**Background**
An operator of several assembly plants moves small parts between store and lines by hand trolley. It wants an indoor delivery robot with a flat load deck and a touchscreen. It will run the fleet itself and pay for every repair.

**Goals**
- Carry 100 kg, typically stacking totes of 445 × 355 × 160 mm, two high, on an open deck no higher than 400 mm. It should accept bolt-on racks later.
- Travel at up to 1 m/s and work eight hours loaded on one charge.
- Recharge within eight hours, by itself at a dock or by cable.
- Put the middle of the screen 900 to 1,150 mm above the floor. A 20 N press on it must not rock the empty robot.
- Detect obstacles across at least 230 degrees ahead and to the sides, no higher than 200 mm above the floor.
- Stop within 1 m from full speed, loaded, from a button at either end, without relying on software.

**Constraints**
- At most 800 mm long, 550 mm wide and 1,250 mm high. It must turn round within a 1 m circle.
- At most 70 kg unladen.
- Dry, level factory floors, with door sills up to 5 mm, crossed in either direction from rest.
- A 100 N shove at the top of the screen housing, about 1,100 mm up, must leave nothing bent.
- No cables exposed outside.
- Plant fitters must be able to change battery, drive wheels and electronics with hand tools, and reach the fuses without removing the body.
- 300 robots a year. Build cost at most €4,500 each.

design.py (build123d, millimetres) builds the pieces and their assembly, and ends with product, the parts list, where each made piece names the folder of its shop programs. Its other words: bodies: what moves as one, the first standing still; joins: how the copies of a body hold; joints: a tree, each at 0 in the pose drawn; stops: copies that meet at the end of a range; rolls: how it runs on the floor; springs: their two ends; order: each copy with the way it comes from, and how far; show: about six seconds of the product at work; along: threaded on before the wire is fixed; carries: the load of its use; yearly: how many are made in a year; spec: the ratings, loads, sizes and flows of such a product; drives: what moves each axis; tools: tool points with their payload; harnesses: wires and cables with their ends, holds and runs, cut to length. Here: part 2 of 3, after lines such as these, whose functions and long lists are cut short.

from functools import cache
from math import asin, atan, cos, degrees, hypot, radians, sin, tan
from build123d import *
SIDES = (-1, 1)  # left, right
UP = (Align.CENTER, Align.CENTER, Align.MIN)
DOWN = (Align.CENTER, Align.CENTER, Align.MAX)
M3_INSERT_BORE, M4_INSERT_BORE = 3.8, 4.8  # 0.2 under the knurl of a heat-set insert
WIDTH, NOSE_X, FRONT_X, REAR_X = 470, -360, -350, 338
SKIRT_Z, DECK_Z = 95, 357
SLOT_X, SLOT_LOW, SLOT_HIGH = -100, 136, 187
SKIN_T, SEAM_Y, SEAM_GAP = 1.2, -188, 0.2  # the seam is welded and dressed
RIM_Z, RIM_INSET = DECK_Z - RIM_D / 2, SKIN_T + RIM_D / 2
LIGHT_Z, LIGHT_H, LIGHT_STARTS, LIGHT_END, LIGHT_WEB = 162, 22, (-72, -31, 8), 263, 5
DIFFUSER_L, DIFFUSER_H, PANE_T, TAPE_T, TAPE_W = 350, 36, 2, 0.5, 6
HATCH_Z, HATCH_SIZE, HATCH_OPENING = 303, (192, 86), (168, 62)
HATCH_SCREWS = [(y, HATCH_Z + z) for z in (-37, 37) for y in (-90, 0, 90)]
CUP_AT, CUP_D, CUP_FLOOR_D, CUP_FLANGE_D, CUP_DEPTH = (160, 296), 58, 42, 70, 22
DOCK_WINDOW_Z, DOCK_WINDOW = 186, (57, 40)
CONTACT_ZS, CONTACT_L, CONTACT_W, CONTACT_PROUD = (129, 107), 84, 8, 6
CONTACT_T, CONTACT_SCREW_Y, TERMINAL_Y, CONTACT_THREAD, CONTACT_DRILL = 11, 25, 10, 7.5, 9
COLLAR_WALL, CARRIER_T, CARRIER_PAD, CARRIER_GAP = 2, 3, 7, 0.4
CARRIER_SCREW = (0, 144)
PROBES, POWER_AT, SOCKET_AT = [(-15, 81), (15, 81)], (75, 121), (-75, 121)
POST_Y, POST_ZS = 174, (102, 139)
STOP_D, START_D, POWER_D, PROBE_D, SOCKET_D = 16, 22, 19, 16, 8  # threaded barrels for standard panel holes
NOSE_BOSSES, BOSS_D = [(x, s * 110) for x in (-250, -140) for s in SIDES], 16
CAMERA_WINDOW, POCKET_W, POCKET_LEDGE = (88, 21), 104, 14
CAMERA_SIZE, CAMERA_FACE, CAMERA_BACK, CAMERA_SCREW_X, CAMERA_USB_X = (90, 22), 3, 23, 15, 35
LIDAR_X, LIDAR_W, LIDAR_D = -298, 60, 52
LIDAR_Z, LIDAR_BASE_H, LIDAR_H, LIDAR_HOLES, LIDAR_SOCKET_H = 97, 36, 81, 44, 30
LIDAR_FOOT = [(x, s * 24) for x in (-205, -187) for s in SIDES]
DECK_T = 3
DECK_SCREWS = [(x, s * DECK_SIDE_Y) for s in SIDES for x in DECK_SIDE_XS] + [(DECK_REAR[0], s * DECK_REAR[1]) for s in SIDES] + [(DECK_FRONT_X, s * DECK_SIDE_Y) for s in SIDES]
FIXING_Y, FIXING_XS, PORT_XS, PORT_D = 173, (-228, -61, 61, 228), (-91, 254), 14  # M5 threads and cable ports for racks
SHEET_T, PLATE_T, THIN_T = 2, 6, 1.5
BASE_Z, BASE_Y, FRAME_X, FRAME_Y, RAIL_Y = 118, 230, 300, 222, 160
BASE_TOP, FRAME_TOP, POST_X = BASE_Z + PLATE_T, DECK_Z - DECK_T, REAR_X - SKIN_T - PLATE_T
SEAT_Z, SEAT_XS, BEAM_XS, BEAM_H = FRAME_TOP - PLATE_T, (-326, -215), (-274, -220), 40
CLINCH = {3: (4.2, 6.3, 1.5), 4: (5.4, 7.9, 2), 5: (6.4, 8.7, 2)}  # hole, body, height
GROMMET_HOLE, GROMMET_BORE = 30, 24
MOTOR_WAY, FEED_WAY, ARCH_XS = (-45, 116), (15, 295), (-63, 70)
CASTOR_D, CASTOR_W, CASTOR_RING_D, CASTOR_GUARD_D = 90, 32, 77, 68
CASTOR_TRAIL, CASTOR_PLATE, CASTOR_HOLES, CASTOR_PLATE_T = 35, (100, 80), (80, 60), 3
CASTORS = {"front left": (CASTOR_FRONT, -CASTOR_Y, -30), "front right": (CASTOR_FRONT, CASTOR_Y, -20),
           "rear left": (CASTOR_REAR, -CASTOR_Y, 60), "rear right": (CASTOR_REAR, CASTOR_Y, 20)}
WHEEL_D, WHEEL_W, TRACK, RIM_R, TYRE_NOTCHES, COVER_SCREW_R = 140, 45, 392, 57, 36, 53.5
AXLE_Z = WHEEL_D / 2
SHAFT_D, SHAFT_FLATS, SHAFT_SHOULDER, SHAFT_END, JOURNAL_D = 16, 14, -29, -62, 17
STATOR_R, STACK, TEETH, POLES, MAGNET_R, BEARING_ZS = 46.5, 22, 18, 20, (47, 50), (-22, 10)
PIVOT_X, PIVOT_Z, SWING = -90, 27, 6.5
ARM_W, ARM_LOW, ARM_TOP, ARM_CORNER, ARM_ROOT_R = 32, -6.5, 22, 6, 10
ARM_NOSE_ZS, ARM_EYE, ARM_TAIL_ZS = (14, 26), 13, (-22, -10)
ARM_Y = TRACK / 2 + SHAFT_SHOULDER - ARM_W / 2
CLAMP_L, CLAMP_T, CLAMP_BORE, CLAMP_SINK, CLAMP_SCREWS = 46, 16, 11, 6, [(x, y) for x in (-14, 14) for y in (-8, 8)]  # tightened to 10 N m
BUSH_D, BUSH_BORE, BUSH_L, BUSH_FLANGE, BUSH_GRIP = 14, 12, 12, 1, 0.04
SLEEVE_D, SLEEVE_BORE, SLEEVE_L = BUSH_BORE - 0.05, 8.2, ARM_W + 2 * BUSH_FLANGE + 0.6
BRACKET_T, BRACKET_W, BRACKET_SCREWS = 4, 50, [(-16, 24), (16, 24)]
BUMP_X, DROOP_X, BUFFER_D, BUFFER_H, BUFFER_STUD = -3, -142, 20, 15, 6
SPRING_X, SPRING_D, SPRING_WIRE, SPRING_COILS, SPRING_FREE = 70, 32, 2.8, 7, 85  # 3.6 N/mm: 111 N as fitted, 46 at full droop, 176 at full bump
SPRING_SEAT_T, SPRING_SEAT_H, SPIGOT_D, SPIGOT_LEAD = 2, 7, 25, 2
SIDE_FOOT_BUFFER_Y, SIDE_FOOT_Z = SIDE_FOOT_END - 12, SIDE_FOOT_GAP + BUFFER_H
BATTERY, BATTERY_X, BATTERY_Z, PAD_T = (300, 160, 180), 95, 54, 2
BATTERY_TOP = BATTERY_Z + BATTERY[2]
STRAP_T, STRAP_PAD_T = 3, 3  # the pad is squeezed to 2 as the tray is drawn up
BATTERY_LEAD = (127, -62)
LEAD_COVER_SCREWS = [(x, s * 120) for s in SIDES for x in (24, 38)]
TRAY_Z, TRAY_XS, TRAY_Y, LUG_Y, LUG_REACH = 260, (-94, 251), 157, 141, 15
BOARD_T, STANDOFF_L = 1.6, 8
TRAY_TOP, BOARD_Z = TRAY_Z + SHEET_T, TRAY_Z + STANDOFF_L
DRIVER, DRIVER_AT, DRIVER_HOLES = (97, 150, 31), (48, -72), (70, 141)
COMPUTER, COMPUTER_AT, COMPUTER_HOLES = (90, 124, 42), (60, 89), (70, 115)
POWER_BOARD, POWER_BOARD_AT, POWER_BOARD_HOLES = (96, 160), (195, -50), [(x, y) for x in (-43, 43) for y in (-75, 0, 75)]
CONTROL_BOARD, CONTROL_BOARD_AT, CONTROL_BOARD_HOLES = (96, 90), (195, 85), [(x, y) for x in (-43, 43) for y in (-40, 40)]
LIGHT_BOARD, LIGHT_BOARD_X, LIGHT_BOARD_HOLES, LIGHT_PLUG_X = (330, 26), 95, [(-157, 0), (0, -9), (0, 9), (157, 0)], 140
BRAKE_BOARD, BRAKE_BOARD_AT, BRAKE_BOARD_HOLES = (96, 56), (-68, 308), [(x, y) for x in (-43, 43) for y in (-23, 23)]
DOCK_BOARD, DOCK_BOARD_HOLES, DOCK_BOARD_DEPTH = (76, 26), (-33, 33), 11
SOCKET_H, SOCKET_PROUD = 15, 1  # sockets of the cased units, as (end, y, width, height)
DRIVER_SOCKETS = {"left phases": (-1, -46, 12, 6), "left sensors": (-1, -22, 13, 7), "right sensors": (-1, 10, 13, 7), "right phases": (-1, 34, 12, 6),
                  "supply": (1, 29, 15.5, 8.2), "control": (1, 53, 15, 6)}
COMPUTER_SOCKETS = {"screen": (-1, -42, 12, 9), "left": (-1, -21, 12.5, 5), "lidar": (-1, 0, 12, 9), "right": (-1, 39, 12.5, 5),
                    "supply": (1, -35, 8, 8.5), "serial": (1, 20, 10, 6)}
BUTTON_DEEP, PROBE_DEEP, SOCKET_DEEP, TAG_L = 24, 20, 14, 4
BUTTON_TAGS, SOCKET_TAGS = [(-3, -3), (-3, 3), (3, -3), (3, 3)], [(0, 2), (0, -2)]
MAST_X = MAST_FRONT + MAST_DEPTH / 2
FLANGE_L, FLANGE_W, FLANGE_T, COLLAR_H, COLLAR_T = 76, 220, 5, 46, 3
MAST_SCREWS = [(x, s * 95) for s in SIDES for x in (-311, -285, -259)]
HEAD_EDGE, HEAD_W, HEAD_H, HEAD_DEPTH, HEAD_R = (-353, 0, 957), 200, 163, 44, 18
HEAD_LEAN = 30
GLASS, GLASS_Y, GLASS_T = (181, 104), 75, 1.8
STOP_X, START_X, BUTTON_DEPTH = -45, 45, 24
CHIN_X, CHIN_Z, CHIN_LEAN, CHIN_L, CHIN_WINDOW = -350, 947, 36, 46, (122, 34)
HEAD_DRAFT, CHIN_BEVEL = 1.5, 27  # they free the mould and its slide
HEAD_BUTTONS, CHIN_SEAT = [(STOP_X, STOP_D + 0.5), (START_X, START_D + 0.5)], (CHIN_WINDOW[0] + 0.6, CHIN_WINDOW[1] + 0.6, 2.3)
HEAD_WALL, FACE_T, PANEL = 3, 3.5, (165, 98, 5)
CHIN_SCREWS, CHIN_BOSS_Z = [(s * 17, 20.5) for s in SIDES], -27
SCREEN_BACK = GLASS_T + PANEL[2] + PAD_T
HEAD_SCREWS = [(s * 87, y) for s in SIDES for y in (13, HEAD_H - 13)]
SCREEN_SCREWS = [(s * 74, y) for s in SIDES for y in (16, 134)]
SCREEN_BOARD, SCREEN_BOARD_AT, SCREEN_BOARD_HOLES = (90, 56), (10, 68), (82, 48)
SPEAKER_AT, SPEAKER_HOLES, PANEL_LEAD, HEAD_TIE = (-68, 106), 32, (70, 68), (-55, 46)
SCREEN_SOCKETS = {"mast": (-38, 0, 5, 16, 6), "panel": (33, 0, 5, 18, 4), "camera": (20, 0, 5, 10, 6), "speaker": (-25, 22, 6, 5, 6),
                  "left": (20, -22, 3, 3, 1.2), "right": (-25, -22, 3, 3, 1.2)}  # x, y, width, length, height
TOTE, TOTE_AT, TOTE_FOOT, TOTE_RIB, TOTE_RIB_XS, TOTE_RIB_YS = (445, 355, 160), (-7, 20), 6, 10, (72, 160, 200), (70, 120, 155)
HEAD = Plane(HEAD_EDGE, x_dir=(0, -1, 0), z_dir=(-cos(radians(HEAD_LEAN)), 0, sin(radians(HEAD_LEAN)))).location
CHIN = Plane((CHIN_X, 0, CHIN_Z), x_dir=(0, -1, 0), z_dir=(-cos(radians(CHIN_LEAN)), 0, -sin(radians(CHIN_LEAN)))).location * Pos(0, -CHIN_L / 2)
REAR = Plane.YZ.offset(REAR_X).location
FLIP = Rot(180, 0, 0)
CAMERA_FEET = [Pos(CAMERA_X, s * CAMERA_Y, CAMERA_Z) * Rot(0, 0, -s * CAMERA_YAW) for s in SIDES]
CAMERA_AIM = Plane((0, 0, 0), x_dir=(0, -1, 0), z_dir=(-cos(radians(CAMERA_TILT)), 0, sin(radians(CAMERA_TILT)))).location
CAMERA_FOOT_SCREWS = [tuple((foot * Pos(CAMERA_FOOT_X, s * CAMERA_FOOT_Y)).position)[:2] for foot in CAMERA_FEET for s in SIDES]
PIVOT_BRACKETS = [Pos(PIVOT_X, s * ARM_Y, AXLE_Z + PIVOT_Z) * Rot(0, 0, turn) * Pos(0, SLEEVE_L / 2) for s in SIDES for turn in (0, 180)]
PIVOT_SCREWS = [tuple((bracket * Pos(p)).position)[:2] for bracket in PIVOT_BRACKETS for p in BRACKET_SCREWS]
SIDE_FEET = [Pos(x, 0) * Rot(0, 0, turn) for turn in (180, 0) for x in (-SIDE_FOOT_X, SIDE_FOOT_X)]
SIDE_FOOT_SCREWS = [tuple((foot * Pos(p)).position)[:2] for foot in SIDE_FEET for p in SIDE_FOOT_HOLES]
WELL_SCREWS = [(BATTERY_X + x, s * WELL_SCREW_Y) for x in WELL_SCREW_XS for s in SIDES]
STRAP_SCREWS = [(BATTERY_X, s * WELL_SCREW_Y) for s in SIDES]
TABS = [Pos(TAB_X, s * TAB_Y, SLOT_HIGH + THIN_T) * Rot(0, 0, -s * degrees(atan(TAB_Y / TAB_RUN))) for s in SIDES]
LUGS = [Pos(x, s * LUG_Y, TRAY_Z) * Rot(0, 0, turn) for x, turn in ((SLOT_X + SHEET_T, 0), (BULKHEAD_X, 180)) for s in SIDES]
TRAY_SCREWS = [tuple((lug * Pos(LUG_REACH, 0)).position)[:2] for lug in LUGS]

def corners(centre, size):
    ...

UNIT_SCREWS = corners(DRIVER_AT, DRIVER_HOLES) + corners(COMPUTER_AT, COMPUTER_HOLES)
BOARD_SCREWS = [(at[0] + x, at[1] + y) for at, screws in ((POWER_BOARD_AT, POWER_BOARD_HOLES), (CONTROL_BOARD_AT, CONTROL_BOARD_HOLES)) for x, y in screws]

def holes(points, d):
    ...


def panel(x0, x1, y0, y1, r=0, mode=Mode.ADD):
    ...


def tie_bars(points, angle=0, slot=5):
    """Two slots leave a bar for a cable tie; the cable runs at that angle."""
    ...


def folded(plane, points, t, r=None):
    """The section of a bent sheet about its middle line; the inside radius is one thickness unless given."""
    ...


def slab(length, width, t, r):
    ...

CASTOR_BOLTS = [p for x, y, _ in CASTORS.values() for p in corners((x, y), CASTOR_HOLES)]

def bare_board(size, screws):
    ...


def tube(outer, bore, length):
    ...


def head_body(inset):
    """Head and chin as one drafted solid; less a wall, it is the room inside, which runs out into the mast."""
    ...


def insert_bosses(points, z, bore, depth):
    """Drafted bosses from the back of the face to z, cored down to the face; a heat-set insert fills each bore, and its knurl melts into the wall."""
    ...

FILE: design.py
def make_head_housing():
    outer, room, chin = head_body(0), head_body(HEAD_WALL), Plane(HEAD.inverse() * CHIN)
    with BuildPart() as head:
        add(outer)
        add(room, mode=Mode.SUBTRACT)
        with BuildSketch(Plane((0, GLASS_Y, 0))):  # the glass lies flush
            RectangleRounded(GLASS[0] + 1, GLASS[1] + 1, 5.5)
        extrude(amount=-GLASS_T, taper=HEAD_DRAFT, mode=Mode.SUBTRACT)
        with BuildSketch(Plane((0, GLASS_Y, 0))):
            RectangleRounded(PANEL[0] + 1.4, PANEL[1] + 1.4, 1)
        extrude(amount=-FACE_T, taper=HEAD_DRAFT, mode=Mode.SUBTRACT)
        with BuildSketch(chin.offset(-PANE_T)):  # pane and camera in the chin
            RectangleRounded(*CHIN_SEAT)
        extrude(amount=PANE_T, taper=-CHIN_BEVEL, mode=Mode.SUBTRACT)
        with BuildSketch(chin.offset(-FACE_T)):
            SlotOverall(*CAMERA_WINDOW)
        extrude(amount=FACE_T, taper=-CHIN_BEVEL, mode=Mode.SUBTRACT)
        with BuildSketch(Plane.XY.offset(SHEET_T + 1 - HEAD_DEPTH)):  # ribs tie the tall bosses into the corners
            with Locations(*[Pos(x, y) * Rot(0, 0, turn) * Pos(6.1, 0) for (x, y), turn in zip(HEAD_SCREWS, (-135, 135, -45, 45))]):
                Rectangle(6.2, 1.1)
        extrude(amount=HEAD_DEPTH - SHEET_T - 1 - FACE_T, taper=-0.6)
        insert_bosses(HEAD_SCREWS, SHEET_T - HEAD_DEPTH, M4_INSERT_BORE, 7)
        insert_bosses(SCREEN_SCREWS, -SCREEN_BACK, M3_INSERT_BORE, 6)
        insert_bosses(CHIN_SCREWS, CHIN_BOSS_Z, M3_INSERT_BORE, 6)
        for x, d in HEAD_BUTTONS:
            with Locations(Pos(on_head_top(x).position) * Rot(-90, 0, 0)):
                Cylinder(d / 2, 3 * HEAD_WALL, mode=Mode.SUBTRACT)
    return head.part


def on_head_top(x):
    return Pos(x, HEAD_H, -HEAD_DEPTH) * Rot(HEAD_DRAFT, 0, 0) * Pos(0, 0, HEAD_DEPTH - BUTTON_DEPTH) * Rot(-90, 0, 0)


def make_chin_window():
    return slab(*CHIN_WINDOW, PANE_T, 2)


def make_screen_pad():
    return slab(90, 80, PAD_T, 3)


def make_screen_bracket():
    with BuildPart() as bracket:
        with BuildSketch():
            panel(-90, 90, 27, 128, 4)
            for s in SIDES:
                panel(s * 68, s * 80, 10, 140, 4)
        extrude(amount=THIN_T)
        with BuildSketch():
            holes(SCREEN_SCREWS, 3.8)
            holes(corners(SCREEN_BOARD_AT, SCREEN_BOARD_HOLES) + corners(SPEAKER_AT, (SPEAKER_HOLES, SPEAKER_HOLES)), CLINCH[3][0])
            with Locations(PANEL_LEAD):
                RectangleRounded(16, 30, 5)
            tie_bars([HEAD_TIE], 90)
        extrude(amount=THIN_T, mode=Mode.SUBTRACT)
    return bracket.part


def make_camera_strap():
    back = HEAD.inverse() * CHIN * Pos(0, 0, -PANE_T - CAMERA_BACK - THIN_T / 2)
    low, z = (back * Pos(0, -8)).position, CHIN_BOSS_Z - THIN_T / 2
    knee = low.Y + (z - low.Z) / tan(radians(HEAD_LEAN + CHIN_LEAN))
    section = folded(Plane.YZ, [(low.Y, low.Z), (knee, z), (CHIN_SCREWS[0][1] + 5, z)], THIN_T)
    with BuildPart() as strap:
        extrude(section, amount=CAMERA_SCREW_X + 9, both=True)
        with Locations(*[back * Pos(s * CAMERA_SCREW_X, 0) for s in SIDES], *[Pos(*p, z) for p in CHIN_SCREWS]):
            Cylinder(1.8, 2 * THIN_T, mode=Mode.SUBTRACT)
    return strap.part


# Bought hub motor: z points outward from the middle of the tyre

def turned(*points):
    with BuildPart() as part:
        with BuildSketch(Plane.XZ):
            Polygon(*points, align=None)
        revolve(axis=Axis.Z)
    return part.part


def make_drive_tyre():
    with BuildPart() as tyre:
        Cylinder(WHEEL_D / 2, WHEEL_W)
        fillet(tyre.edges().filter_by(GeomType.CIRCLE), 6)
        Hole(RIM_R)
        with Locations(*[(0, 0, s * WHEEL_W / 2) for s in SIDES]), PolarLocations(WHEEL_D / 2 - 6, TYRE_NOTCHES):
            Box(8, 4, 6, mode=Mode.SUBTRACT)
    return tyre.part


def make_motor_rotor():
    cup = turned((10, -23), (21, -23), (23, -21), (RIM_R, -21), (RIM_R, 16), (MAGNET_R[1], 16), (MAGNET_R[1], -18), (21, -18), (21, -12), (17.5, -12), (17.5, -22), (10, -22))
    with BuildPart() as rotor:
        add(cup)
        with Locations((0, 0, 16)), PolarLocations(COVER_SCREW_R, 6):
            Cylinder(1.5, 7, align=DOWN, mode=Mode.SUBTRACT)
    return rotor.part


def make_motor_cover():
    dish = turned((0, 25), (9, 25), (10, 24), (20, 24), (22, 22), (42, 22), (45, 19), (RIM_R, 19), (RIM_R, 16), (MAGNET_R[1], 16), (MAGNET_R[1], 14), (47, 14), (47, 16), (42, 18), (21, 18), (21, 10), (17.5, 10), (17.5, 20), (14, 20), (14, 21), (0, 21))
    with BuildPart() as cover:
        add(dish)
        with PolarLocations(COVER_SCREW_R, 6):
            Hole(1.7)
    return cover.part


def make_motor_magnets():
    with BuildPart() as ring:
        Cylinder(MAGNET_R[1], STACK)
        Hole(MAGNET_R[0])
        with PolarLocations(MAGNET_R[0], POLES):
            Box(4.6, 1.5, STACK, mode=Mode.SUBTRACT)
    return ring.part


def make_motor_stator():
    with BuildPart() as stator:
        with BuildSketch():
            Circle(STATOR_R)
            Circle(STATOR_R - 2.5, mode=Mode.SUBTRACT)
            with PolarLocations(STATOR_R, TEETH, 180 / TEETH):
                Rectangle(8, 2.5, mode=Mode.SUBTRACT)
            with PolarLocations(35.5, TEETH):
                Rectangle(19, 5)
            Circle(28)
            Circle(JOURNAL_D / 2, mode=Mode.SUBTRACT)
        extrude(amount=STACK / 2, both=True)
        with Locations(*[(0, 0, s * STACK / 2) for s in SIDES]):
            Cylinder(23, 10, mode=Mode.SUBTRACT)
    return stator.part


def make_motor_winding():
    with BuildPart() as winding:
        with BuildSketch():
            Circle(43)
            Circle(29, mode=Mode.SUBTRACT)
            with PolarLocations(38, TEETH, 180 / TEETH):
                Rectangle(14, 1.2, mode=Mode.SUBTRACT)
        extrude(amount=STACK / 2 + 3.5, both=True)
        with PolarLocations(35.5, TEETH):
            Box(19, 5, STACK, mode=Mode.SUBTRACT)
    return winding.part


def make_motor_encoder():
    """The arc of board that carries the Hall sensors and the magnetic encoder."""
    with BuildPart() as board:
        with BuildSketch(Plane.XZ):
            panel(24, 45, -STACK / 2 - 3.5 - BOARD_T, -STACK / 2 - 3.5)
        revolve(axis=Axis.Z, revolution_arc=140)
    return board.part


def make_motor_shaft():  # the lead leaves through its potted bore; drawn solid
    end = BEARING_ZS[1] + 10
    blank = turned((0, SHAFT_END), (SHAFT_D / 2 - 1, SHAFT_END), (SHAFT_D / 2, SHAFT_END + 1), (SHAFT_D / 2, SHAFT_SHOULDER), (JOURNAL_D / 2, SHAFT_SHOULDER), (JOURNAL_D / 2, end), (0, end))
    with BuildPart() as shaft:
        add(blank)
        with Locations(*[(0, s * (SHAFT_FLATS / 2 + 2), SHAFT_SHOULDER) for s in SIDES]):
            Box(SHAFT_D, 4, SHAFT_SHOULDER - SHAFT_END, align=DOWN, mode=Mode.SUBTRACT)
    return shaft.part


# Bought castor: the plate's top is z = 0, the wheel trails at +x; tread, wheel and guards lie about their own axle

def make_castor_plate():
    with BuildPart() as plate:
        with BuildSketch():
            RectangleRounded(*CASTOR_PLATE, 8)
        extrude(amount=-CASTOR_PLATE_T)
        with GridLocations(*CASTOR_HOLES, 2, 2):
            Hole(3.5)
        Cylinder(27, 8, align=DOWN)  # upper race
        Cylinder(6, 18, align=DOWN)  # king pin, riveted under the fork
        with Locations((0, 0, -17.7)):
            Cylinder(10, 3, align=DOWN)
    return plate.part


def make_castor_fork():
    axle, top = CASTOR_D / 2 - BASE_Z, -15
    with BuildPart() as fork:
        with BuildSketch(Plane.XZ):
            Polygon((-30, top), (-27, top - 12), (CASTOR_TRAIL - 8, axle - 10), (CASTOR_TRAIL + 12.9, axle + 1), (32, top), align=None)
            holes([(CASTOR_TRAIL, axle)], 26)
        extrude(amount=CASTOR_W / 2 + 5, both=True)
        with BuildSketch(Plane.YZ):
            panel(-CASTOR_W / 2 - 2.5, CASTOR_W / 2 + 2.5, -BASE_Z, top - 2.5, 4)
        extrude(amount=CASTOR_D, both=True, mode=Mode.SUBTRACT)
        with Locations((0, 0, top)):  # lower race
            Cone(32, 28, 7, align=UP)
        Cylinder(6.1, 20, align=DOWN, mode=Mode.SUBTRACT)
        with Locations(Pos(CASTOR_TRAIL, 0, axle) * Rot(90, 0, 0)):
            Cylinder(4, CASTOR_W + 10)
        with BuildSketch(*[Plane((CASTOR_TRAIL, s * (CASTOR_W / 2 + 5), axle), z_dir=(0, s, 0)) for s in SIDES]):
            RegularPolygon(6.5, 6, major_radius=False)
        extrude(amount=5)
    return fork.part


def make_castor_tread():
    with BuildPart() as tread:
        Cylinder(CASTOR_D / 2, CASTOR_W)
        fillet(tread.edges().filter_by(GeomType.CIRCLE), 6)
        Hole(CASTOR_RING_D / 2)
        Cylinder(CASTOR_RING_D / 2 + 2, CASTOR_W / 3, mode=Mode.SUBTRACT)
    return tread.part


def make_castor_wheel():
    with BuildPart() as wheel:
        Cylinder(CASTOR_RING_D / 2, CASTOR_W)
        Cylinder(CASTOR_RING_D / 2 + 2, CASTOR_W / 3)  # keys the tread
        with Locations(*[(0, 0, s * CASTOR_W / 2) for s in SIDES]):
            Cylinder(CASTOR_GUARD_D / 2, 6, mode=Mode.SUBTRACT)
        Hole(4.1)
    return wheel.part


def make_castor_guard():
    z = CASTOR_W / 2
    return turned((4.1, z - 3), (CASTOR_GUARD_D / 2, z - 3), (CASTOR_GUARD_D / 2, z - 1), (28, z + 1), (12, z + 1.5), (11, z + 2.3), (4.1, z + 2.3))


# Bought electrics

def make_lidar():
    with BuildPart() as lidar:
        with BuildSketch():
            RectangleRounded(LIDAR_W, LIDAR_W, 3)
        extrude(amount=LIDAR_BASE_H)
        with Locations((0, 0, LIDAR_BASE_H)):
            Cone(LIDAR_D / 2 - 2, LIDAR_D / 2, LIDAR_H - LIDAR_BASE_H, align=UP)
        fillet(lidar.edges().group_by(Axis.Z)[-1], 3)
        with Locations((0, 0, LIDAR_BASE_H)), GridLocations(LIDAR_W - 12, LIDAR_W - 12, 2, 2):  # its case screws
            Cylinder(3, 3, mode=Mode.SUBTRACT)
            Cylinder(2.4, 1.5, align=DOWN)
        with GridLocations(LIDAR_HOLES, LIDAR_HOLES, 2, 2):
            Cylinder(1.5, 6, align=UP, mode=Mode.SUBTRACT)
        with Locations((LIDAR_W / 2, 0, LIDAR_SOCKET_H)):  # JST GH socket
            Box(6, 9, 4.4, mode=Mode.SUBTRACT)
    return lidar.part


def make_depth_camera():
    with BuildPart() as camera:
        with BuildSketch(Plane.XY.offset(-CAMERA_BACK)):
            RectangleRounded(*CAMERA_SIZE, 6)
        extrude(amount=CAMERA_BACK - CAMERA_FACE)
        with BuildSketch(Plane.XY.offset(-CAMERA_FACE)):
            SlotOverall(CAMERA_WINDOW[0] - 1.6, CAMERA_WINDOW[1] - 1.4)
        extrude(amount=CAMERA_FACE - 0.3)
        with BuildSketch():  # two infrared lenses, the projector and the colour lens
            holes([(-25, 0), (25, 0), (3, 0)], 10)
            holes([(-10, 0)], 5)
        extrude(amount=-1.2, mode=Mode.SUBTRACT)
        with Locations(*[(s * CAMERA_SCREW_X, 0, -CAMERA_BACK) for s in SIDES]):
            Cylinder(1.5, 6, align=UP, mode=Mode.SUBTRACT)
        with Locations((CAMERA_USB_X, 0, -CAMERA_BACK)):  # USB-C socket
            Box(8.4, 2.6, 6.5, align=UP, mode=Mode.SUBTRACT)
    return camera.part


def make_battery():
    with BuildPart() as battery:
        Box(*BATTERY, align=UP)
        fillet(battery.edges(), 4)
        with Locations((BATTERY_LEAD[0] - BATTERY_X, BATTERY_LEAD[1], BATTERY[2])):  # gland of its lead
            Cylinder(9, 4, align=UP)
    return battery.part


def finned_case(size, screws, sockets):
    """A finned case on a flanged foot; sockets: (end, y, width, height)."""
    with BuildPart() as case:
        Box(size[0], size[1], SHEET_T, align=UP)
        Box(size[0], size[1] - 20, size[2], align=UP)
        with Locations((0, 0, size[2])), GridLocations(0, 8, 1, int(size[1] / 8) - 3):
            Box(size[0], 5, 10, mode=Mode.SUBTRACT)
        with GridLocations(*screws, 2, 2):
            Hole(2.25)
        for end, y, w, h in sockets.values():
            with Locations((end * size[0] / 2, y, SOCKET_H)):
                Box(2 * SOCKET_PROUD, w + 2, h + 2)
                Box(5, w, h, mode=Mode.SUBTRACT)
    return case.part


def make_servo_driver():
    return finned_case(DRIVER, DRIVER_HOLES, DRIVER_SOCKETS)


def make_navigation_computer():
    return finned_case(COMPUTER, COMPUTER_HOLES, COMPUTER_SOCKETS)


def make_touchscreen():
    with BuildPart() as screen:
        with BuildSketch():
            RectangleRounded(*GLASS, 5)
        extrude(amount=-GLASS_T)
        with Locations((0, 0, -GLASS_T)):
            Box(*PANEL, align=DOWN)
        Box(154, 86, 0.4, mode=Mode.SUBTRACT)  # the 7-inch active area
    return screen.part


def make_screen_computer():
    blank = bare_board(SCREEN_BOARD, corners((0, 0), SCREEN_BOARD_HOLES))
    with BuildPart() as board:
        add(blank)
        Box(24, 22, 4, align=DOWN)  # processor under its shield
        for x, y, w, h, high in SCREEN_SOCKETS.values():
            with Locations((x, y)):
                Box(w, h, high, align=DOWN)
    return board.part


def make_speaker():
    basket = turned((0, 5), (8, 5), (17, 0), (18, 0), (18, 2), (11, 9), (11, 17), (0, 17))
    with BuildPart() as speaker:
        with BuildSketch():
            RectangleRounded(40, 40, 4)
            Circle(17.5, mode=Mode.SUBTRACT)
        extrude(amount=SHEET_T)
        add(basket)
        with GridLocations(SPEAKER_HOLES, SPEAKER_HOLES, 2, 2):
            Hole(1.7)
    return speaker.part


def make_antenna():
    return slab(40, 14, 1, 1)


def panel_body(d, bezel, high, deep, bore=0, sunk=0, tags=()):
    """A fitting with a bezel in front of the panel, a threaded barrel behind it, and solder tags."""
    with BuildPart() as body:
        Cylinder(bezel / 2, high, align=UP)
        chamfer(body.edges().group_by(Axis.Z)[-1], 0.8)
        Cylinder(d / 2, 10, align=DOWN)
        Cylinder(d / 2 - 0.8, deep, align=DOWN)
        with Locations((0, 0, high)):
            Cylinder(bore / 2, sunk, align=DOWN, mode=Mode.SUBTRACT)
        if tags:
            with Locations(*[(*p, -deep) for p in tags]):
                Box(2, 0.5, TAG_L, align=DOWN)
    return body.part


def make_stop_button_body():
    return panel_body(STOP_D, 20, 5, BUTTON_DEEP, 12.2, 9, BUTTON_TAGS)


def make_stop_button_head():
    with BuildPart() as head:
        with Locations((0, 0, 12)):
            Cylinder(12, 14, align=UP)
        fillet(head.edges().group_by(Axis.Z)[-1], 3)
        with Locations((0, 0, 12)), PolarLocations(13.5, 8):  # grip for the twist release
            Cylinder(2.5, 14, align=UP, mode=Mode.SUBTRACT)
        Cylinder(6, 12, align=UP)
    return head.part


def make_start_button_body():
    return panel_body(START_D, 30, 7, BUTTON_DEEP, 19.2, 6, BUTTON_TAGS)


def make_start_button_cap():
    return turned((0, 3), (9.5, 3), (9.5, 10), (8, 11.5), (0, 12))


def make_power_button_body():
    return panel_body(POWER_D, 23, 2, BUTTON_DEEP, 15.2, 6, BUTTON_TAGS)


def make_power_button_cap():
    return turned((0, -2), (7.5, -2), (7.5, 2), (7, 2.5), (0, 2.5))


def make_ultrasonic_probe():
    return panel_body(PROBE_D, 23, 2, PROBE_DEEP, 14, 4)


def make_charging_socket():
    return panel_body(SOCKET_D, 11, 2, SOCKET_DEEP, 5.6, 10, SOCKET_TAGS)


def make_tote():
    """A ribbed stacking box; its foot drops into the box below."""
    length, width = TOTE[0] - 2 * TOTE_RIB, TOTE[1] - 2 * TOTE_RIB
    with BuildPart() as tote:
        with BuildSketch():
            RectangleRounded(length - 6, width - 6, 9)
        extrude(amount=TOTE_FOOT)
        with BuildSketch(Plane.XY.offset(TOTE_FOOT)):
            RectangleRounded(length, width, 12)
            with Locations(*[(s * x, 0) for s in SIDES for x in TOTE_RIB_XS]):
                Rectangle(4, TOTE[1] - 4)
            with Locations(*[(0, s * y) for s in SIDES for y in TOTE_RIB_YS]):
                Rectangle(TOTE[0] - 4, 4)
        extrude(amount=TOTE[2] - TOTE_FOOT)
        for z, less in ((TOTE_FOOT, 3), (TOTE[2] - 26, 3), (TOTE[2] - 4, 0)):
            with BuildSketch(Plane.XY.offset(z)):
                RectangleRounded(TOTE[0] - less, TOTE[1] - less, 18)
            extrude(amount=4)
        with Locations((0, 0, TOTE[2] - 30)):  # grips
            Box(TOTE[0], 2 * TOTE_RIB_YS[0], 20)
        with BuildSketch(Plane.XY.offset(TOTE_FOOT + 2)):
            RectangleRounded(length - 5, width - 5, 9.5)
        extrude(amount=TOTE[2], mode=Mode.SUBTRACT)
        with BuildSketch(Plane.XY.offset(2.5)):
            RectangleRounded(length - 11, width - 11, 6.5)
        extrude(amount=TOTE[2], mode=Mode.SUBTRACT)
    return tote.part


# Standard parts

KEYS = {3: 2, 4: 2.5, 6: 4, 8: 5}


@cache
def make_screw(kind, d, length):
    with BuildPart() as screw:
        Cylinder(d / 2, length, align=DOWN)
        top, key = 0, KEYS[d]
        if kind == "ISO4762":
            top, key = d, {3: 2.5, 6: 5, 8: 6}[d]
            Cylinder(0.75 * d + 0.5, top, align=UP)
        elif kind == "ISO7380":
            top = 0.55 * d
            with BuildSketch(Plane.XZ):
                with BuildLine():
                    Polyline((0.42 * d, top), (0, top), (0, 0), (0.95 * d, 0), (0.95 * d, 0.08 * d))
                    RadiusArc((0.42 * d, top), (0.95 * d, 0.08 * d), d)
                make_face()
            revolve(axis=Axis.Z)
        elif kind == "ISO10642":
            Cone(d / 2, 1.12 * d, 0.62 * d, align=DOWN)
        with BuildSketch(Plane.XY.offset(top)):
            RegularPolygon(5 if kind == "ISO4017" else key / 2, 6, major_radius=False)
        if kind == "ISO4017":
            extrude(amount=4)
        else:
            extrude(amount=-0.35 * d, mode=Mode.SUBTRACT)
    return screw.part


def make_nut(d, flats, high):
    with BuildPart() as nut:
        with BuildSketch():
            RegularPolygon(flats / 2, 6, major_radius=False)
            Circle(d / 2, mode=Mode.SUBTRACT)
        extrude(amount=high)
    return nut.part


def make_lock_nut():
    hexagon, collar = make_nut(8, 13, 6.8), turned((4, 6.8), (6.1, 6.8), (5.2, 9.2), (4, 9.2))
    return hexagon + collar


@cache
def make_clinch_nut(d):
    shank, body, high = CLINCH[d]
    return turned((d / 2, -0.9), (shank / 2, -0.9), (shank / 2, 0), (body / 2, 0), (body / 2, high), (d / 2, high))


def make_standoff(length):
    return tube(CLINCH[3][0], 3, length)


def make_insert(d, length):
    return turned((d / 2, -length), (d / 2 + 0.5, -length), (d / 2 + 0.5, 0), (d / 2, 0))


def make_pivot_bush():
    seat = (BUSH_D + BUSH_GRIP) / 2
    return turned((BUSH_BORE / 2, BUSH_FLANGE - BUSH_L), (seat, BUSH_FLANGE - BUSH_L), (seat, 0), (10, 0), (10, BUSH_FLANGE), (BUSH_BORE / 2, BUSH_FLANGE))


def make_buffer():
    return turned((0, -BUFFER_H), (BUFFER_D / 2, -BUFFER_H), (BUFFER_D / 2, 0), (3, 0), (3, BUFFER_STUD), (0, BUFFER_STUD))


def make_grommet(t):
    bore, hole, lip = GROMMET_BORE / 2, GROMMET_HOLE / 2, GROMMET_HOLE / 2 + 2
    return turned((bore, -2), (lip, -2), (lip, 0), (hole, 0), (hole, t), (lip, t), (lip, t + 2), (bore, t + 2))


# Where each copy stands

def at(points, z=0, turn=Location(), on=Location()):
    return [on * Pos(x, y, z) * turn for x, y in points]


def each(frames, *places):
    return [frame * place for frame in frames for place in places]


FORKS = [Pos(x, y, BASE_Z) * Rot(0, 0, turn) for x, y, turn in CASTORS.values()]
CASTOR_AXLES = each(FORKS, Pos(CASTOR_TRAIL, 0, CASTOR_D / 2 - BASE_Z) * Rot(90, 0, 0))
MOTORS = [Pos(0, s * TRACK / 2, AXLE_Z) * Rot(-s * 90, 0, 0) for s in SIDES]
ARMS = [Pos(0, s * ARM_Y, AXLE_Z) for s in SIDES]
SPRING_SEATS = each(ARMS, Pos(SPRING_X, 0, ARM_TAIL_ZS[1])) + each(ARMS, Pos(SPRING_X, 0, BASE_Z - AXLE_Z) * FLIP)
FLANKS = [Pos(LIGHT_BOARD_X, 0, LIGHT_Z) * Rot(-s * 90, 0, 0) for s in SIDES]  # z is the distance from the middle
LIGHT_BOARD_Y = FRAME_Y + 2
CARRIER, CUP = REAR * Pos(0, 0, -SKIN_T), REAR * Pos(*CUP_AT, -CUP_DEPTH)
STOPS, START, POWER, SOCKET = [HEAD * on_head_top(STOP_X), CUP], HEAD * on_head_top(START_X), REAR * Pos(POWER_AT), REAR * Pos(SOCKET_AT)
CAMERAS = each(CAMERA_FEET, CAMERA_AIM) + [CHIN * Pos(0, 0, -PANE_T)]
CAMERAS[0] *= Rot(0, 0, 180)  # its socket lies inboard
BRAKE_WALL = Plane.YZ.offset(SLOT_X).location * Pos(BRAKE_BOARD_AT)
SCREEN_COMPUTER = HEAD * Pos(*SCREEN_BOARD_AT, -SCREEN_BACK - 6 - BOARD_T)
SPEAKER = HEAD * Pos(*SPEAKER_AT, -SCREEN_BACK - 25 - SHEET_T)
SPEAKER_SCREWS = corners((0, 0), (SPEAKER_HOLES, SPEAKER_HOLES))
CONTACT_SCREWS = [(s * CONTACT_SCREW_Y, z) for z in CONTACT_ZS for s in SIDES]
HERE = [Location()]

PLACES = {
    "Base plate": [Pos(0, 0, BASE_Z)], "Left side frame": HERE, "Right side frame": HERE, "Front bulkhead": HERE, "Rear bulkhead": HERE,
    "Slot ceiling": [Pos(0, 0, SLOT_HIGH)], "Mast seat": [Pos(0, 0, SEAT_Z)], "Mast beam": [Pos(0, 0, SEAT_Z)], "Tray lug": LUGS,
    "Shell post": at([(s * POST_Y, 0) for s in SIDES], -PLATE_T, on=CARRIER),
    "Frame nut": at(DECK_SCREWS[:-2], FRAME_TOP - SHEET_T, FLIP) + at(TRAY_SCREWS, TRAY_Z - SHEET_T, FLIP) + each(TABS, Pos(0, 0, -THIN_T) * FLIP),
    "Rack nut": at([(x, s * FIXING_Y) for s in SIDES for x in FIXING_XS[1:]], FRAME_TOP - SHEET_T, FLIP),
    "Light standoff": each(FLANKS, *at(LIGHT_BOARD_HOLES, FRAME_Y - SHEET_T)),
    "Base grommet": at([(MOTOR_WAY[0], s * MOTOR_WAY[1]) for s in SIDES], BASE_Z),
    "Wall grommet": [Pos(SLOT_X, *FEED_WAY) * Rot(0, 90, 0), Pos(*BATTERY_LEAD, TRAY_Z)],

    "Castor plate": [Pos(x, y, BASE_Z) for x, y, _ in CASTORS.values()], "Castor fork": FORKS, "Castor wheel": CASTOR_AXLES, "Castor tread": CASTOR_AXLES,
    "Castor guard": each(CASTOR_AXLES, Location(), FLIP),
    "Castor bolt": at(CASTOR_BOLTS, BASE_Z - CASTOR_PLATE_T, FLIP),

    "Motor shaft": MOTORS, "Motor stator": MOTORS, "Motor winding": MOTORS, "Motor encoder": MOTORS,
    "Motor rotor": MOTORS, "Motor magnets": MOTORS, "Motor cover": MOTORS, "Drive tyre": MOTORS,
    "Motor bearing inner ring": each(MOTORS, *[Pos(0, 0, z) for z in BEARING_ZS]),
    "Motor bearing outer ring": each(MOTORS, *[Pos(0, 0, z) for z in BEARING_ZS]),
    "Motor cover screw": each(MOTORS, *[Rot(0, 0, 60 * k) * Pos(COVER_SCREW_R, 0, 19) for k in range(6)]),
    "Swing arm": ARMS, "Shaft clamp": each(ARMS, Pos(0, 0, -SHAFT_FLATS / 2)),
    "Clamp screw": each(ARMS, *at(CLAMP_SCREWS, CLAMP_SINK - CLAMP_T - SHAFT_FLATS / 2, FLIP)),
    "Spring seat": SPRING_SEATS, "Seat screw": each(SPRING_SEATS, Pos(0, 0, SPRING_SEAT_H)), "Suspension spring": each(SPRING_SEATS[:2], Pos(0, 0, SPRING_SEAT_T)),
    "Pivot bush": each(ARMS, *[Pos(PIVOT_X, s * ARM_W / 2, PIVOT_Z) * Rot(-s * 90, 0, 0) for s in SIDES]),
    "Pivot sleeve": each(ARMS, Pos(PIVOT_X, SLEEVE_L / 2, PIVOT_Z) * Rot(90, 0, 0)), "Pivot bracket": PIVOT_BRACKETS,
    "Pivot bolt": each(PIVOT_BRACKETS[1:3], Pos(0, BRACKET_T) * Rot(-90, 0, 0)),
    "Pivot nut": each(PIVOT_BRACKETS[::3], Pos(0, BRACKET_T) * Rot(-90, 0, 0)),
    "Bracket screw": at(PIVOT_SCREWS, BASE_Z - BRACKET_T, FLIP),
    "Bump buffer": at([(BUMP_X, s * ARM_Y) for s in SIDES], BASE_Z), "Droop buffer": at([(DROOP_X, s * ARM_Y) for s in SIDES], BASE_Z),

    "Side foot": SIDE_FEET, "Side foot screw": at(SIDE_FOOT_SCREWS, BASE_Z - PLATE_T, FLIP),
    "Side foot buffer": each(SIDE_FEET, Pos(0, SIDE_FOOT_BUFFER_Y, SIDE_FOOT_Z)),

    "Battery tray": [Pos(BATTERY_X, 0)], "Battery strap": [Pos(BATTERY_X, 0)], "Battery": [Pos(BATTERY_X, 0, BATTERY_Z)],
    "Battery pad": [Pos(BATTERY_X, 0, BATTERY_Z - PAD_T)], "Strap pad": [Pos(BATTERY_X, 0, BATTERY_TOP + PAD_T - STRAP_PAD_T)],

    "Battery screw": at(WELL_SCREWS, BASE_Z - SHEET_T, FLIP) + at(STRAP_SCREWS, BASE_TOP + STRAP_T),
    "Left lead cover": HERE, "Right lead cover": HERE, "Lead cover screw": at(LEAD_COVER_SCREWS, BASE_Z - SHEET_T, FLIP),

    "Electronics tray": [Pos(0, 0, TRAY_Z)], "Tray screw": at(TRAY_SCREWS, TRAY_TOP),
    "Unit nut": at(UNIT_SCREWS, TRAY_Z, FLIP), "Unit screw": at(UNIT_SCREWS, TRAY_TOP + SHEET_T),
    "Servo driver": [Pos(*DRIVER_AT, TRAY_TOP)], "Navigation computer": [Pos(*COMPUTER_AT, TRAY_TOP)],
    "Board standoff": at(BOARD_SCREWS, TRAY_Z), "Board screw": at(BOARD_SCREWS, BOARD_Z + BOARD_T),
    "Power board": [Pos(*POWER_BOARD_AT, BOARD_Z)], "Control board": [Pos(*CONTROL_BOARD_AT, BOARD_Z)],
    "Brake standoff": at(BRAKE_BOARD_HOLES, on=BRAKE_WALL), "Brake board": [BRAKE_WALL * Pos(0, 0, STANDOFF_L)], "Brake board screw": at(BRAKE_BOARD_HOLES, STANDOFF_L + BOARD_T, on=BRAKE_WALL),
    "Light board": each(FLANKS, Pos(0, 0, LIGHT_BOARD_Y)),
    "Light screw": each(FLANKS, *at(LIGHT_BOARD_HOLES, LIGHT_BOARD_Y + BOARD_T)),

    "Lidar bracket": HERE, "Lidar scanner": [Pos(LIDAR_X, 0, LIDAR_Z)],
    "Lidar screw": at(corners((LIDAR_X, 0), (LIDAR_HOLES, LIDAR_HOLES)), LIDAR_Z - SHEET_T, FLIP),
    "Camera bracket": CAMERA_FEET, "Depth camera": CAMERAS,
    "Camera screw": [camera * Pos(s * CAMERA_SCREW_X, 0, -CAMERA_BACK - t) * FLIP for camera, t in zip(CAMERAS, (SHEET_T, SHEET_T, THIN_T)) for s in SIDES],
    "Sensor screw": at(LIDAR_FOOT, BASE_Z - SHEET_T, FLIP), "Foot nut": at(CAMERA_FOOT_SCREWS, BASE_TOP + SHEET_T), "Foot screw": at(CAMERA_FOOT_SCREWS, BASE_Z, FLIP),

    "Nose": HERE, "Nose boss": at(NOSE_BOSSES, BASE_TOP), "Nose insert": at(NOSE_BOSSES, BASE_TOP, FLIP), "Nose screw": at(NOSE_BOSSES, BASE_Z, FLIP),
    "Shell skin": HERE, "Shell rim": [Pos(0, 0, RIM_Z)], "Stop cup": [CUP], "Shell tab": TABS,
    "Shell screw": at([(s * POST_Y, z) for s in SIDES for z in POST_ZS], on=REAR) + each(TABS, Pos(0, 0, SHEET_T)),
    "Diffuser tape": each(FLANKS, Pos(0, 0, WIDTH / 2 - SKIN_T - TAPE_T)), "Light diffuser": each(FLANKS, Pos(0, 0, WIDTH / 2 - SKIN_T - TAPE_T - PANE_T)),
    "Hatch": [REAR * Pos(0, HATCH_Z)], "Hatch nut": at(HATCH_SCREWS, 0, FLIP, CARRIER), "Hatch screw": at(HATCH_SCREWS, SKIN_T, on=REAR),
    "Dock carrier": [CARRIER], "Dock window": [CARRIER * Pos(0, DOCK_WINDOW_Z)], "Carrier screw": [REAR * Pos(CARRIER_SCREW)],
    "Carrier insert": at([(y, DOCK_WINDOW_Z) for y in DOCK_BOARD_HOLES], -DOCK_BOARD_DEPTH, FLIP, CARRIER) + [CARRIER * Pos(CARRIER_SCREW)],
    "Charging contact": at([(0, z) for z in CONTACT_ZS], CONTACT_PROUD - CONTACT_T, FLIP, REAR), "Contact screw": at(CONTACT_SCREWS, -CARRIER_PAD, FLIP, CARRIER),
    "Terminal screw": at([(TERMINAL_Y, z) for z in CONTACT_ZS], CONTACT_PROUD - CONTACT_T, FLIP, REAR),
    "Dock board": [CARRIER * Pos(0, DOCK_WINDOW_Z, -DOCK_BOARD_DEPTH - BOARD_T)],
    "Dock screw": at([(y, DOCK_WINDOW_Z) for y in DOCK_BOARD_HOLES], -DOCK_BOARD_DEPTH - BOARD_T, FLIP, CARRIER),
    "Ultrasonic probe": at(PROBES, on=REAR), "Charging socket": [SOCKET], "Socket nut": [SOCKET * Pos(0, 0, -SKIN_T) * FLIP],
    "Power button body": [POWER], "Power button cap": [POWER], "Power button nut": [POWER * Pos(0, 0, -SKIN_T) * FLIP],
    "Stop button body": STOPS, "Stop button head": STOPS,
    "Panel nut": [stop * Pos(0, 0, -t) * FLIP for stop, t in zip(STOPS, (HEAD_WALL, SKIN_T))] + at(PROBES, 0, FLIP, CARRIER),

    "Deck": [Pos(0, 0, FRAME_TOP)], "Deck screw": at(DECK_SCREWS, DECK_Z), "Deck grommet": [Pos(MAST_X, 0, FRAME_TOP)],
    "Mast flange": [Pos(0, 0, DECK_Z)], "Mast": [Pos(MAST_X, 0, DECK_Z + FLANGE_T)], "Mast collar": [Pos(MAST_X, 0, DECK_Z + FLANGE_T)],
    "Mast screw": at(MAST_SCREWS, DECK_Z + FLANGE_T), "Head plate": [HEAD * Pos(0, 0, -HEAD_DEPTH)],
    "Head housing": [HEAD], "Head insert": at(HEAD_SCREWS, SHEET_T - HEAD_DEPTH, FLIP, HEAD), "Head screw": at(HEAD_SCREWS, -HEAD_DEPTH, FLIP, HEAD),
    "Touchscreen": [HEAD * Pos(0, GLASS_Y)], "Screen pad": [HEAD * Pos(0, GLASS_Y, -SCREEN_BACK)], "Screen bracket": [HEAD * Pos(0, 0, -SCREEN_BACK - THIN_T)],
    "Screen insert": at(SCREEN_SCREWS, -SCREEN_BACK, FLIP, HEAD), "Screen screw": at(SCREEN_SCREWS, -SCREEN_BACK - THIN_T, FLIP, HEAD),
    "Screen standoff": at(corners(SCREEN_BOARD_AT, SCREEN_BOARD_HOLES), -SCREEN_BACK, FLIP, HEAD), "Screen computer": [SCREEN_COMPUTER],
    "Speaker standoff": at(SPEAKER_SCREWS, 25 + SHEET_T, FLIP, SPEAKER), "Speaker": [SPEAKER],
    "Computer screw": at(corners((0, 0), SCREEN_BOARD_HOLES), 0, FLIP, SCREEN_COMPUTER), "Speaker screw": at(SPEAKER_SCREWS, 0, FLIP, SPEAKER),
    "Antenna": [HEAD * Pos(s * (HEAD_W / 2 - HEAD_WALL), 50, -HEAD_DEPTH) * Rot(0, -s * HEAD_DRAFT, 0) * Pos(0, 0, 18) * Rot(0, -s * 90, 0) * Rot(0, 0, 90) for s in (1, -1)],
    "Chin window": [CHIN * Pos(0, 0, -PANE_T)], "Camera strap": [HEAD],
    "Strap insert": at(CHIN_SCREWS, CHIN_BOSS_Z, FLIP, HEAD), "Strap screw": at(CHIN_SCREWS, CHIN_BOSS_Z - THIN_T, FLIP, HEAD),
    "Start button body": [START], "Start button cap": [START], "Start button nut": [START * Pos(0, 0, -HEAD_WALL) * FLIP],
    "Tote": [Pos(*TOTE_AT, DECK_Z + k * (TOTE[2] - TOTE_FOOT)) for k in range(2)],
}


def placed(name, piece):
    return [place * piece for place in PLACES[name]]


def copies(name, *numbers):
    """The names of these copies of a piece, or of all of them."""
    return [f"{name}-{n}" for n in numbers or range(1, len(PLACES[name]) + 1)]


def share(k, parts, *names):
    """The kth of so many equal shares of each piece's copies."""
    return [copy for name in names for i, copy in enumerate(copies(name)) if i * parts // len(PLACES[name]) == k]


def point(frame, x=0, y=0, z=0):
    return [round(v, 3) for v in (frame * Pos(x, y, z)).position]


def way(frame, x=0, y=0, z=0):
    return [round(v, 5) for v in (frame * Pos(x, y, z)).position - frame.position]


# Parts list

WHITE, BLACK, ZINC = "#f1f1ee paint", "#23242b paint", "zinc steel"
S235, DC01, SHEET_ALUMINIUM = "mild steel S235", "steel DC01", "aluminium 5052-H32"
MADE = {
    (S235, WHITE): ["Base plate", "Mast seat", "Shell post", "Shell rim", "Mast", "Mast flange"],
    (DC01, WHITE): ["Left side frame", "Right side frame", "Front bulkhead", "Rear bulkhead", "Slot ceiling", "Mast beam", "Tray lug",
                    "Shell skin", "Shell tab", "Stop cup", "Hatch", "Mast collar", "Head plate"],
    (S235, BLACK): ["Deck", "Pivot bracket", "Side foot"],
    (DC01, BLACK): ["Battery tray", "Battery strap", "Lidar bracket", "Camera bracket"],
    (SHEET_ALUMINIUM, "aluminium"): ["Electronics tray", "Screen bracket", "Camera strap", "Left lead cover", "Right lead cover"],
    ("aluminium 6061-T6", "aluminium"): ["Swing arm", "Shaft clamp", "Spring seat"],
    ("spring steel", "blackened steel"): ["Suspension spring"],
    ("stainless steel 303", "stainless steel"): ["Pivot sleeve"],
    ("brass C360", "nickel"): ["Charging contact"],
    ("ABS", "#f1f1ee plastic"): ["Nose", "Nose boss", "Head housing"],
    ("PA12", "#f1f1ee plastic"): ["Dock carrier"],
    ("acrylic", "#bfeaff plastic"): ["Light diffuser"],
    ("acrylic", "#101a26 plastic"): ["Dock window", "Chin window"],  # dark, and clear to infrared
    ("foam", "black foam"): ["Battery pad", "Strap pad", "Screen pad", "Diffuser tape"],
    ("FR4", "green"): ["Power board", "Control board", "Brake board", "Dock board"],
    ("FR4", "white"): ["Light board"],
}
HUB_MOTOR = "hub motor 5.5 inch, brushless direct drive, 36 V 150 W, 5 N m rated, 10 N m peak, with Hall sensors, 1024-line encoder and two 6003 sealed bearings"
CASTOR = "swivel castor, top plate 100 x 80, 90 x 32 rubber tread with thread guards, 80 kg"
STOP_BUTTON = "emergency stop button 16 mm, 24 mm head, twist release, 2 NC, 5 A"
START_BUTTON = "push button 22 mm, momentary, 1 NO, green lamp 12 V"
POWER_BUTTON = "power switch, push button 19 mm, latching, 1 NO 48 V 2 A, blue lamp 12 V"
STANDARD = {  # screws are bought with a nylon locking patch, DIN 267-28; they are drawn plain
    "CLINCH M3": ["Hatch nut"], "CLINCH M4": ["Frame nut", "Unit nut", "Foot nut"], "CLINCH M5": ["Rack nut"],
    "STANDOFF M3x4": ["Light standoff"], "STANDOFF M3x6": ["Screen standoff"], "STANDOFF M3x8": ["Board standoff", "Brake standoff"], "STANDOFF M3x25": ["Speaker standoff"],
    "INSERT M3x4": ["Carrier insert", "Screen insert", "Strap insert"], "INSERT M4x6": ["Nose insert", "Head insert"],
    "ISO7380 M3x6": ["Board screw", "Brake board screw", "Light screw", "Lidar screw", "Camera screw", "Hatch screw", "Carrier screw", "Dock screw",
                     "Screen screw", "Computer screw", "Speaker screw", "Strap screw", "Terminal screw"],
    "ISO7380 M3x8": ["Contact screw"], "ISO7380 M4x8": ["Tray screw", "Unit screw", "Sensor screw", "Shell screw", "Head screw", "Lead cover screw"],
    "ISO7380 M4x12": ["Nose screw", "Foot screw"], "ISO10642 M4x10": ["Deck screw"],
    "ISO4762 M6x10": ["Bracket screw", "Battery screw"], "ISO4762 M6x12": ["Side foot screw"], "ISO4762 M6x20": ["Clamp screw"],
    "ISO7380 M6x16": ["Mast screw", "Seat screw"], "ISO4017 M6x10": ["Castor bolt"], "ISO4762 M8x55": ["Pivot bolt"], "ISO7040 M8": ["Pivot nut"],
}


def bought(name, material, finish, grams, *threads, **more):
    return {"bought": name, "material": material, "finish": finish, "grams": grams, "threads": list(threads), **more}


def thread(male, d, pitch, z0, z1, x=0, y=0):
    return {"male": male, "d": d, "pitch": pitch, "from": [x, y, z0], "to": [x, y, z1]}


def barrel(d, pitch=1):
    return thread(True, d, pitch, 0, -10)


def panel_nut(d, pitch=1):
    return bought(f"panel nut M{d}x{pitch}", "brass", "nickel", d / 5, thread(False, d, pitch, 0, 3))


PIECES = {
    **{name: {"folder": name.lower().replace(" ", "_"), "material": material, "finish": finish} for (material, finish), names in MADE.items() for name in names},
    **{name: {"bought": size, "finish": "brass" if "INSERT" in size else ZINC} for size, names in STANDARD.items() for name in names},
    "Motor shaft": bought(HUB_MOTOR, "steel", "steel", 130), "Motor stator": bought(HUB_MOTOR, "steel", "steel", 560),
    "Motor winding": bought(HUB_MOTOR, "copper", "copper", 380), "Motor encoder": bought(HUB_MOTOR, "FR4", "green plastic", 10),
    "Motor rotor": bought(HUB_MOTOR, "steel", "#1c2233 paint", 900), "Motor magnets": bought(HUB_MOTOR, "steel", "nickel", 140),
    "Motor cover": bought(HUB_MOTOR, "aluminium", "#1c2233 paint", 130), "Drive tyre": bought(HUB_MOTOR, "rubber", "black rubber", 280),
    "Motor bearing inner ring": bought(HUB_MOTOR, "steel", "steel", 14), "Motor bearing outer ring": bought(HUB_MOTOR, "steel", "steel", 25),
    "Motor cover screw": bought(HUB_MOTOR, "steel", ZINC, 0.7),
    "Castor plate": bought(CASTOR, "steel", "blackened steel", 230), "Castor fork": bought(CASTOR, "steel", "blackened steel", 240),
    "Castor wheel": bought(CASTOR, "PP", "white plastic", 80), "Castor tread": bought(CASTOR, "rubber", "#43444c rubber", 55),
    "Castor guard": bought(CASTOR, "PP", "#737d88 plastic", 8),
    "Pivot bush": bought("flanged bush 12 x 14 x 12, bronze", "bronze", "bronze", 6),
    **{name: bought("rubber stop buffer 20 x 15, stud M6", "rubber", "black rubber", 10, thread(True, 6, 1, 0, BUFFER_STUD)) for name in ("Bump buffer", "Droop buffer", "Side foot buffer")},
    **{name: bought(f"rubber grommet 30 x 24 for {t} mm sheet", "rubber", "black rubber", 3)
       for name, t in (("Wall grommet", SHEET_T), ("Deck grommet", DECK_T), ("Base grommet", PLATE_T))},
    "Battery": bought("LiFePO4 battery pack 38.4 V 25 Ah, with protection board (BMS 30 A), thermistor and lead", "ABS", "#2456a8 plastic", 9000),
    "Servo driver": bought("two-channel servo motor driver for hub motors, 24 to 48 V, 2 x 15 A, CAN, hard-wired enable input", "aluminium", "black paint", 450),
    "Navigation computer": bought("fanless navigation computer 12 V 18 W", "aluminium", "dark grey paint", 600),
    "Lidar scanner": bought("lidar laser scanner 905 nm, 25 m, 270 degrees, 12 V 3 W, Ethernet", "PC", "#0d1220 plastic", 180,
                            *[thread(False, 3, 0.5, 0, 6, *p) for p in corners((0, 0), (LIDAR_HOLES, LIDAR_HOLES))]),
    "Depth camera": bought("depth camera 79 x 63 degrees, USB, 5 V 2 W", "PC", "black plastic", 60,
                           *[thread(False, 3, 0.5, -CAMERA_BACK, 6 - CAMERA_BACK, s * CAMERA_SCREW_X) for s in SIDES]),
    "Touchscreen": bought("touchscreen 7 inch 1024 x 600 with cover glass, 2 W", "glass", "#2b2a33 plastic", 210),
    "Screen computer": bought("Android computer module 12 V 6 W with Wi-Fi and audio amplifier", "FR4", "#17407a plastic", 45),
    "Speaker": bought("loudspeaker 40 mm, 4 ohm 3 W", "steel", "blackened steel", 28),
    "Antenna": bought("adhesive Wi-Fi antenna 2.4 and 5 GHz with lead", "FR4", "black plastic", 2),
    "Ultrasonic probe": bought("ultrasonic sensor M16, 5 V 0.1 W, RS485", "ABS", "#b9bcc0 plastic", 12, barrel(PROBE_D)),
    "Charging socket": bought("DC panel socket 5.5 x 2.5, 48 V 7 A", "PA6", "black plastic", 4, barrel(SOCKET_D, 0.75)),
    "Stop button body": bought(STOP_BUTTON, "PA6", "black plastic", 10, barrel(STOP_D)), "Stop button head": bought(STOP_BUTTON, "PA6", "#b3121e plastic", 6),
    "Start button body": bought(START_BUTTON, "PA6", "black plastic", 16, barrel(START_D)), "Start button cap": bought(START_BUTTON, "PC", "#2f8f3a plastic", 3),
    "Power button body": bought(POWER_BUTTON, "stainless steel", "stainless steel", 20, barrel(POWER_D)), "Power button cap": bought(POWER_BUTTON, "PC", "#3a5fe0 plastic", 1),
    "Panel nut": panel_nut(STOP_D), "Start button nut": panel_nut(START_D), "Power button nut": panel_nut(POWER_D), "Socket nut": panel_nut(SOCKET_D, 0.75),
    "Tote": bought("stacking tote 445 x 355 x 160", "PP", "#3a52d6 plastic", 1200, prop=True),
}

# What moves, and what is joined

MOTOR_FIXED = ("Motor shaft", "Motor stator", "Motor winding", "Motor encoder", "Motor bearing inner ring")
MOTOR_TURNING = ("Motor rotor", "Motor magnets", "Motor cover", "Drive tyre", "Motor bearing outer ring", "Motor cover screw")
CASTOR_TURNING = ("Castor wheel", "Castor tread", "Castor guard")
BODIES, JOINTS, END_STOPS, SPRINGS, DRIVES, WHEELS = {"chassis": ["Base plate-1"]}, [], [], [], [], []
for k, side in enumerate(("left", "right")):
    n, arm, wheel, swing = k + 1, f"{side} swing arm", f"{side} drive wheel", f"{side} suspension"
    BODIES[arm] = share(k, 2, "Swing arm", "Shaft clamp", "Clamp screw", "Pivot bush", *MOTOR_FIXED) + share(k, 4, "Spring seat", "Seat screw")
    BODIES[wheel] = share(k, 2, *MOTOR_TURNING)
    # The drive wheel rises or droops 10 mm between the buffers
    JOINTS += [{"name": swing, "type": "hinge", "on": "chassis", "moves": arm, "at": point(ARMS[k], PIVOT_X, 0, PIVOT_Z), "axis": [0, -1, 0], "range": [-SWING, SWING]},
               {"name": wheel, "type": "hinge", "on": arm, "moves": wheel, "at": point(MOTORS[k]), "axis": [0, -1, 0]}]
    END_STOPS += [{"joint": swing, "at": -SWING, "between": [f"Swing arm-{n}", f"Droop buffer-{n}"]}, {"joint": swing, "at": SWING, "between": [f"Swing arm-{n}", f"Bump buffer-{n}"]}]
    SPRINGS.append({"copy": f"Suspension spring-{n}", "from": [arm, point(SPRING_SEATS[k], z=SPRING_SEAT_T)], "to": ["chassis", point(SPRING_SEATS[k + 2], z=SPRING_SEAT_T)]})
    DRIVES.append({"joint": wheel, "by": [f"Motor stator-{n}", f"Motor magnets-{n}"], "rated": 5, "peak": 10, "speed": 820, "brake": False})  # limited to 1 m/s
    WHEELS.append([wheel, f"Drive tyre-{n}"])
for k, corner in enumerate(CASTORS):
    swivel, wheel = f"{corner} castor swivel", f"{corner} castor wheel"
    BODIES[swivel], BODIES[wheel] = share(k, 4, "Castor fork"), share(k, 4, *CASTOR_TURNING)
    JOINTS += [{"name": swivel, "type": "hinge", "on": "chassis", "moves": swivel, "at": point(FORKS[k], z=-10), "axis": [0, 0, 1]},
               {"name": wheel, "type": "hinge", "on": swivel, "moves": wheel, "at": point(CASTOR_AXLES[k]), "axis": way(CASTOR_AXLES[k], z=1)}]
    WHEELS.append([wheel, f"Castor tread-{k + 1}"])
for name, copy, frame, travel in (("head stop button", "Stop button head-1", STOPS[0], 4), ("rear stop button", "Stop button head-2", STOPS[1], 4),
                                  ("start button", "Start button cap-1", START, 2), ("power button", "Power button cap-1", POWER, 2)):
    BODIES[name] = [copy]  # springs, latches and the stop buttons' twist release are inside the bought units
    JOINTS.append({"name": name, "type": "slide", "on": "chassis", "moves": name, "at": point(frame), "axis": way(frame, z=-1), "range": [0, travel]})


def joined(how, firsts, *seconds):
    """Joins each first copy to the second that stands in its turn."""
    return [[first, seconds[i * len(seconds) // len(firsts)], how] for i, first in enumerate(firsts)]


SIDE_FRAMES, BULKHEADS = ["Left side frame-1", "Right side frame-1"], ["Front bulkhead-1", "Rear bulkhead-1"]
JOINS = [  # the frame is stitch-welded by MIG, shell and mast by TIG; the beads are not drawn
    *joined("weld", SIDE_FRAMES + BULKHEADS + copies("Shell post"), "Base plate-1"),
    *[join for side in SIDE_FRAMES for join in joined("weld", BULKHEADS + ["Slot ceiling-1", "Mast seat-1", "Mast beam-1"], side)],
    ["Slot ceiling-1", "Front bulkhead-1", "weld"], ["Mast beam-1", "Mast seat-1", "weld"], *joined("weld", copies("Tray lug"), *BULKHEADS),
    *joined("weld", ["Shell rim-1", "Stop cup-1", *copies("Shell tab")], "Shell skin-1"),
    *joined("weld", ["Mast flange-1", "Mast collar-1", "Head plate-1"], "Mast-1"), ["Mast collar-1", "Mast flange-1", "weld"],
    *joined("press", copies("Pivot bush"), *copies("Swing arm")),
    # Nuts and standoffs are self-clinching: the sheet flows into a groove under their knurl; "press"
    *joined("press", copies("Frame nut")[:8], *SIDE_FRAMES), *joined("press", copies("Frame nut", 9, 10), BULKHEADS[1]),
    *joined("press", copies("Frame nut")[10:14], *copies("Tray lug")), *joined("press", copies("Frame nut", 15, 16), "Slot ceiling-1"),
    *joined("press", copies("Rack nut"), *SIDE_FRAMES), *joined("press", copies("Light standoff"), *SIDE_FRAMES),
    *joined("press", copies("Brake standoff"), BULKHEADS[0]), *joined("press", copies("Foot nut"), *copies("Camera bracket")),
    *joined("press", copies("Unit nut") + copies("Board standoff"), "Electronics tray-1"), *joined("press", copies("Hatch nut"), "Shell skin-1"),
    *joined("press", copies("Screen standoff") + copies("Speaker standoff"), "Screen bracket-1"),
    # Inserts are melted in, and their knurl is not drawn; "press"
    *joined("press", copies("Nose insert"), *copies("Nose boss")), *joined("press", copies("Carrier insert"), "Dock carrier-1"),
    *joined("press", copies("Head insert") + copies("Screen insert") + copies("Strap insert"), "Head housing-1"),
    *joined("glue", copies("Nose boss"), "Nose-1"),  # solvent cement
    # Diffusers, glass, panes, aerials and pads stick by adhesive tape; "glue"
    *joined("glue", copies("Diffuser tape"), "Shell skin-1"), *joined("glue", copies("Light diffuser"), *copies("Diffuser tape")),
    *joined("glue", ["Touchscreen-1", "Chin window-1", *copies("Antenna")], "Head housing-1"), ["Dock window-1", "Dock carrier-1", "glue"],
    ["Battery pad-1", "Battery tray-1", "glue"], ["Strap pad-1", "Battery strap-1", "glue"], ["Screen pad-1", "Screen bracket-1", "glue"],
]

# Order of assembly

ABOVE, BELOW, AHEAD, BEHIND, LEFT, RIGHT = [0, 0, 1], [0, 0, -1], [-1, 0, 0], [1, 0, 0], [0, -1, 0], [0, 1, 0]
FACE, BACK, CROWN, THROAT, GAZE, NAPE = way(HEAD, z=1), way(HEAD, z=-1), way(HEAD, y=1), way(HEAD, y=-1), way(CHIN, z=1), way(CHIN, z=-1)


def put(names, side=None, travel=30):
    """One step; a piece's name stands for all of its copies."""
    names = [names] if isinstance(names, str) else names
    step = {"put": [copy for name in names for copy in (copies(name) if name in PLACES else [name])]}
    return {**step, "from": side, "travel": travel} if side else step


def group(name, *steps):
    return {"group": name, "steps": list(steps)}


def castor(k):
    """Three bolts go straight in. The wheel hides the fourth until the fork is swivelled aside; its way is drawn round the wheel."""
    bolts, s = share(k, 4, "Castor bolt"), 1 if way(FORKS[k], 1)[1] > 0 else -1
    hidden = bolts.pop(2 + (s > 0))
    return [put(share(k, 4, "Castor plate", "Castor fork", *CASTOR_TURNING), BELOW), put(bolts, BELOW, BASE_Z),
            {"put": [hidden], "path": [[0, 0, -11], [0, s * 60, 0], [0, 0, -BASE_Z]]}]


def drive_module(k, side, outboard, inboard):
    n = k + 1
    return group(f"{side} drive", put(f"Swing arm-{n}"), put(f"Pivot bush-{2 * n - 1}", LEFT), put(f"Pivot bush-{2 * n}", RIGHT), put(f"Pivot sleeve-{n}", LEFT, 50),
                 put(f"Pivot bracket-{2 * n - 1}", RIGHT), put(f"Pivot bracket-{2 * n}", LEFT), put(f"Pivot bolt-{n}", outboard, 70), put(f"Pivot nut-{n}", inboard),
                 put(f"Spring seat-{n}", ABOVE), put(f"Seat screw-{n}", ABOVE))
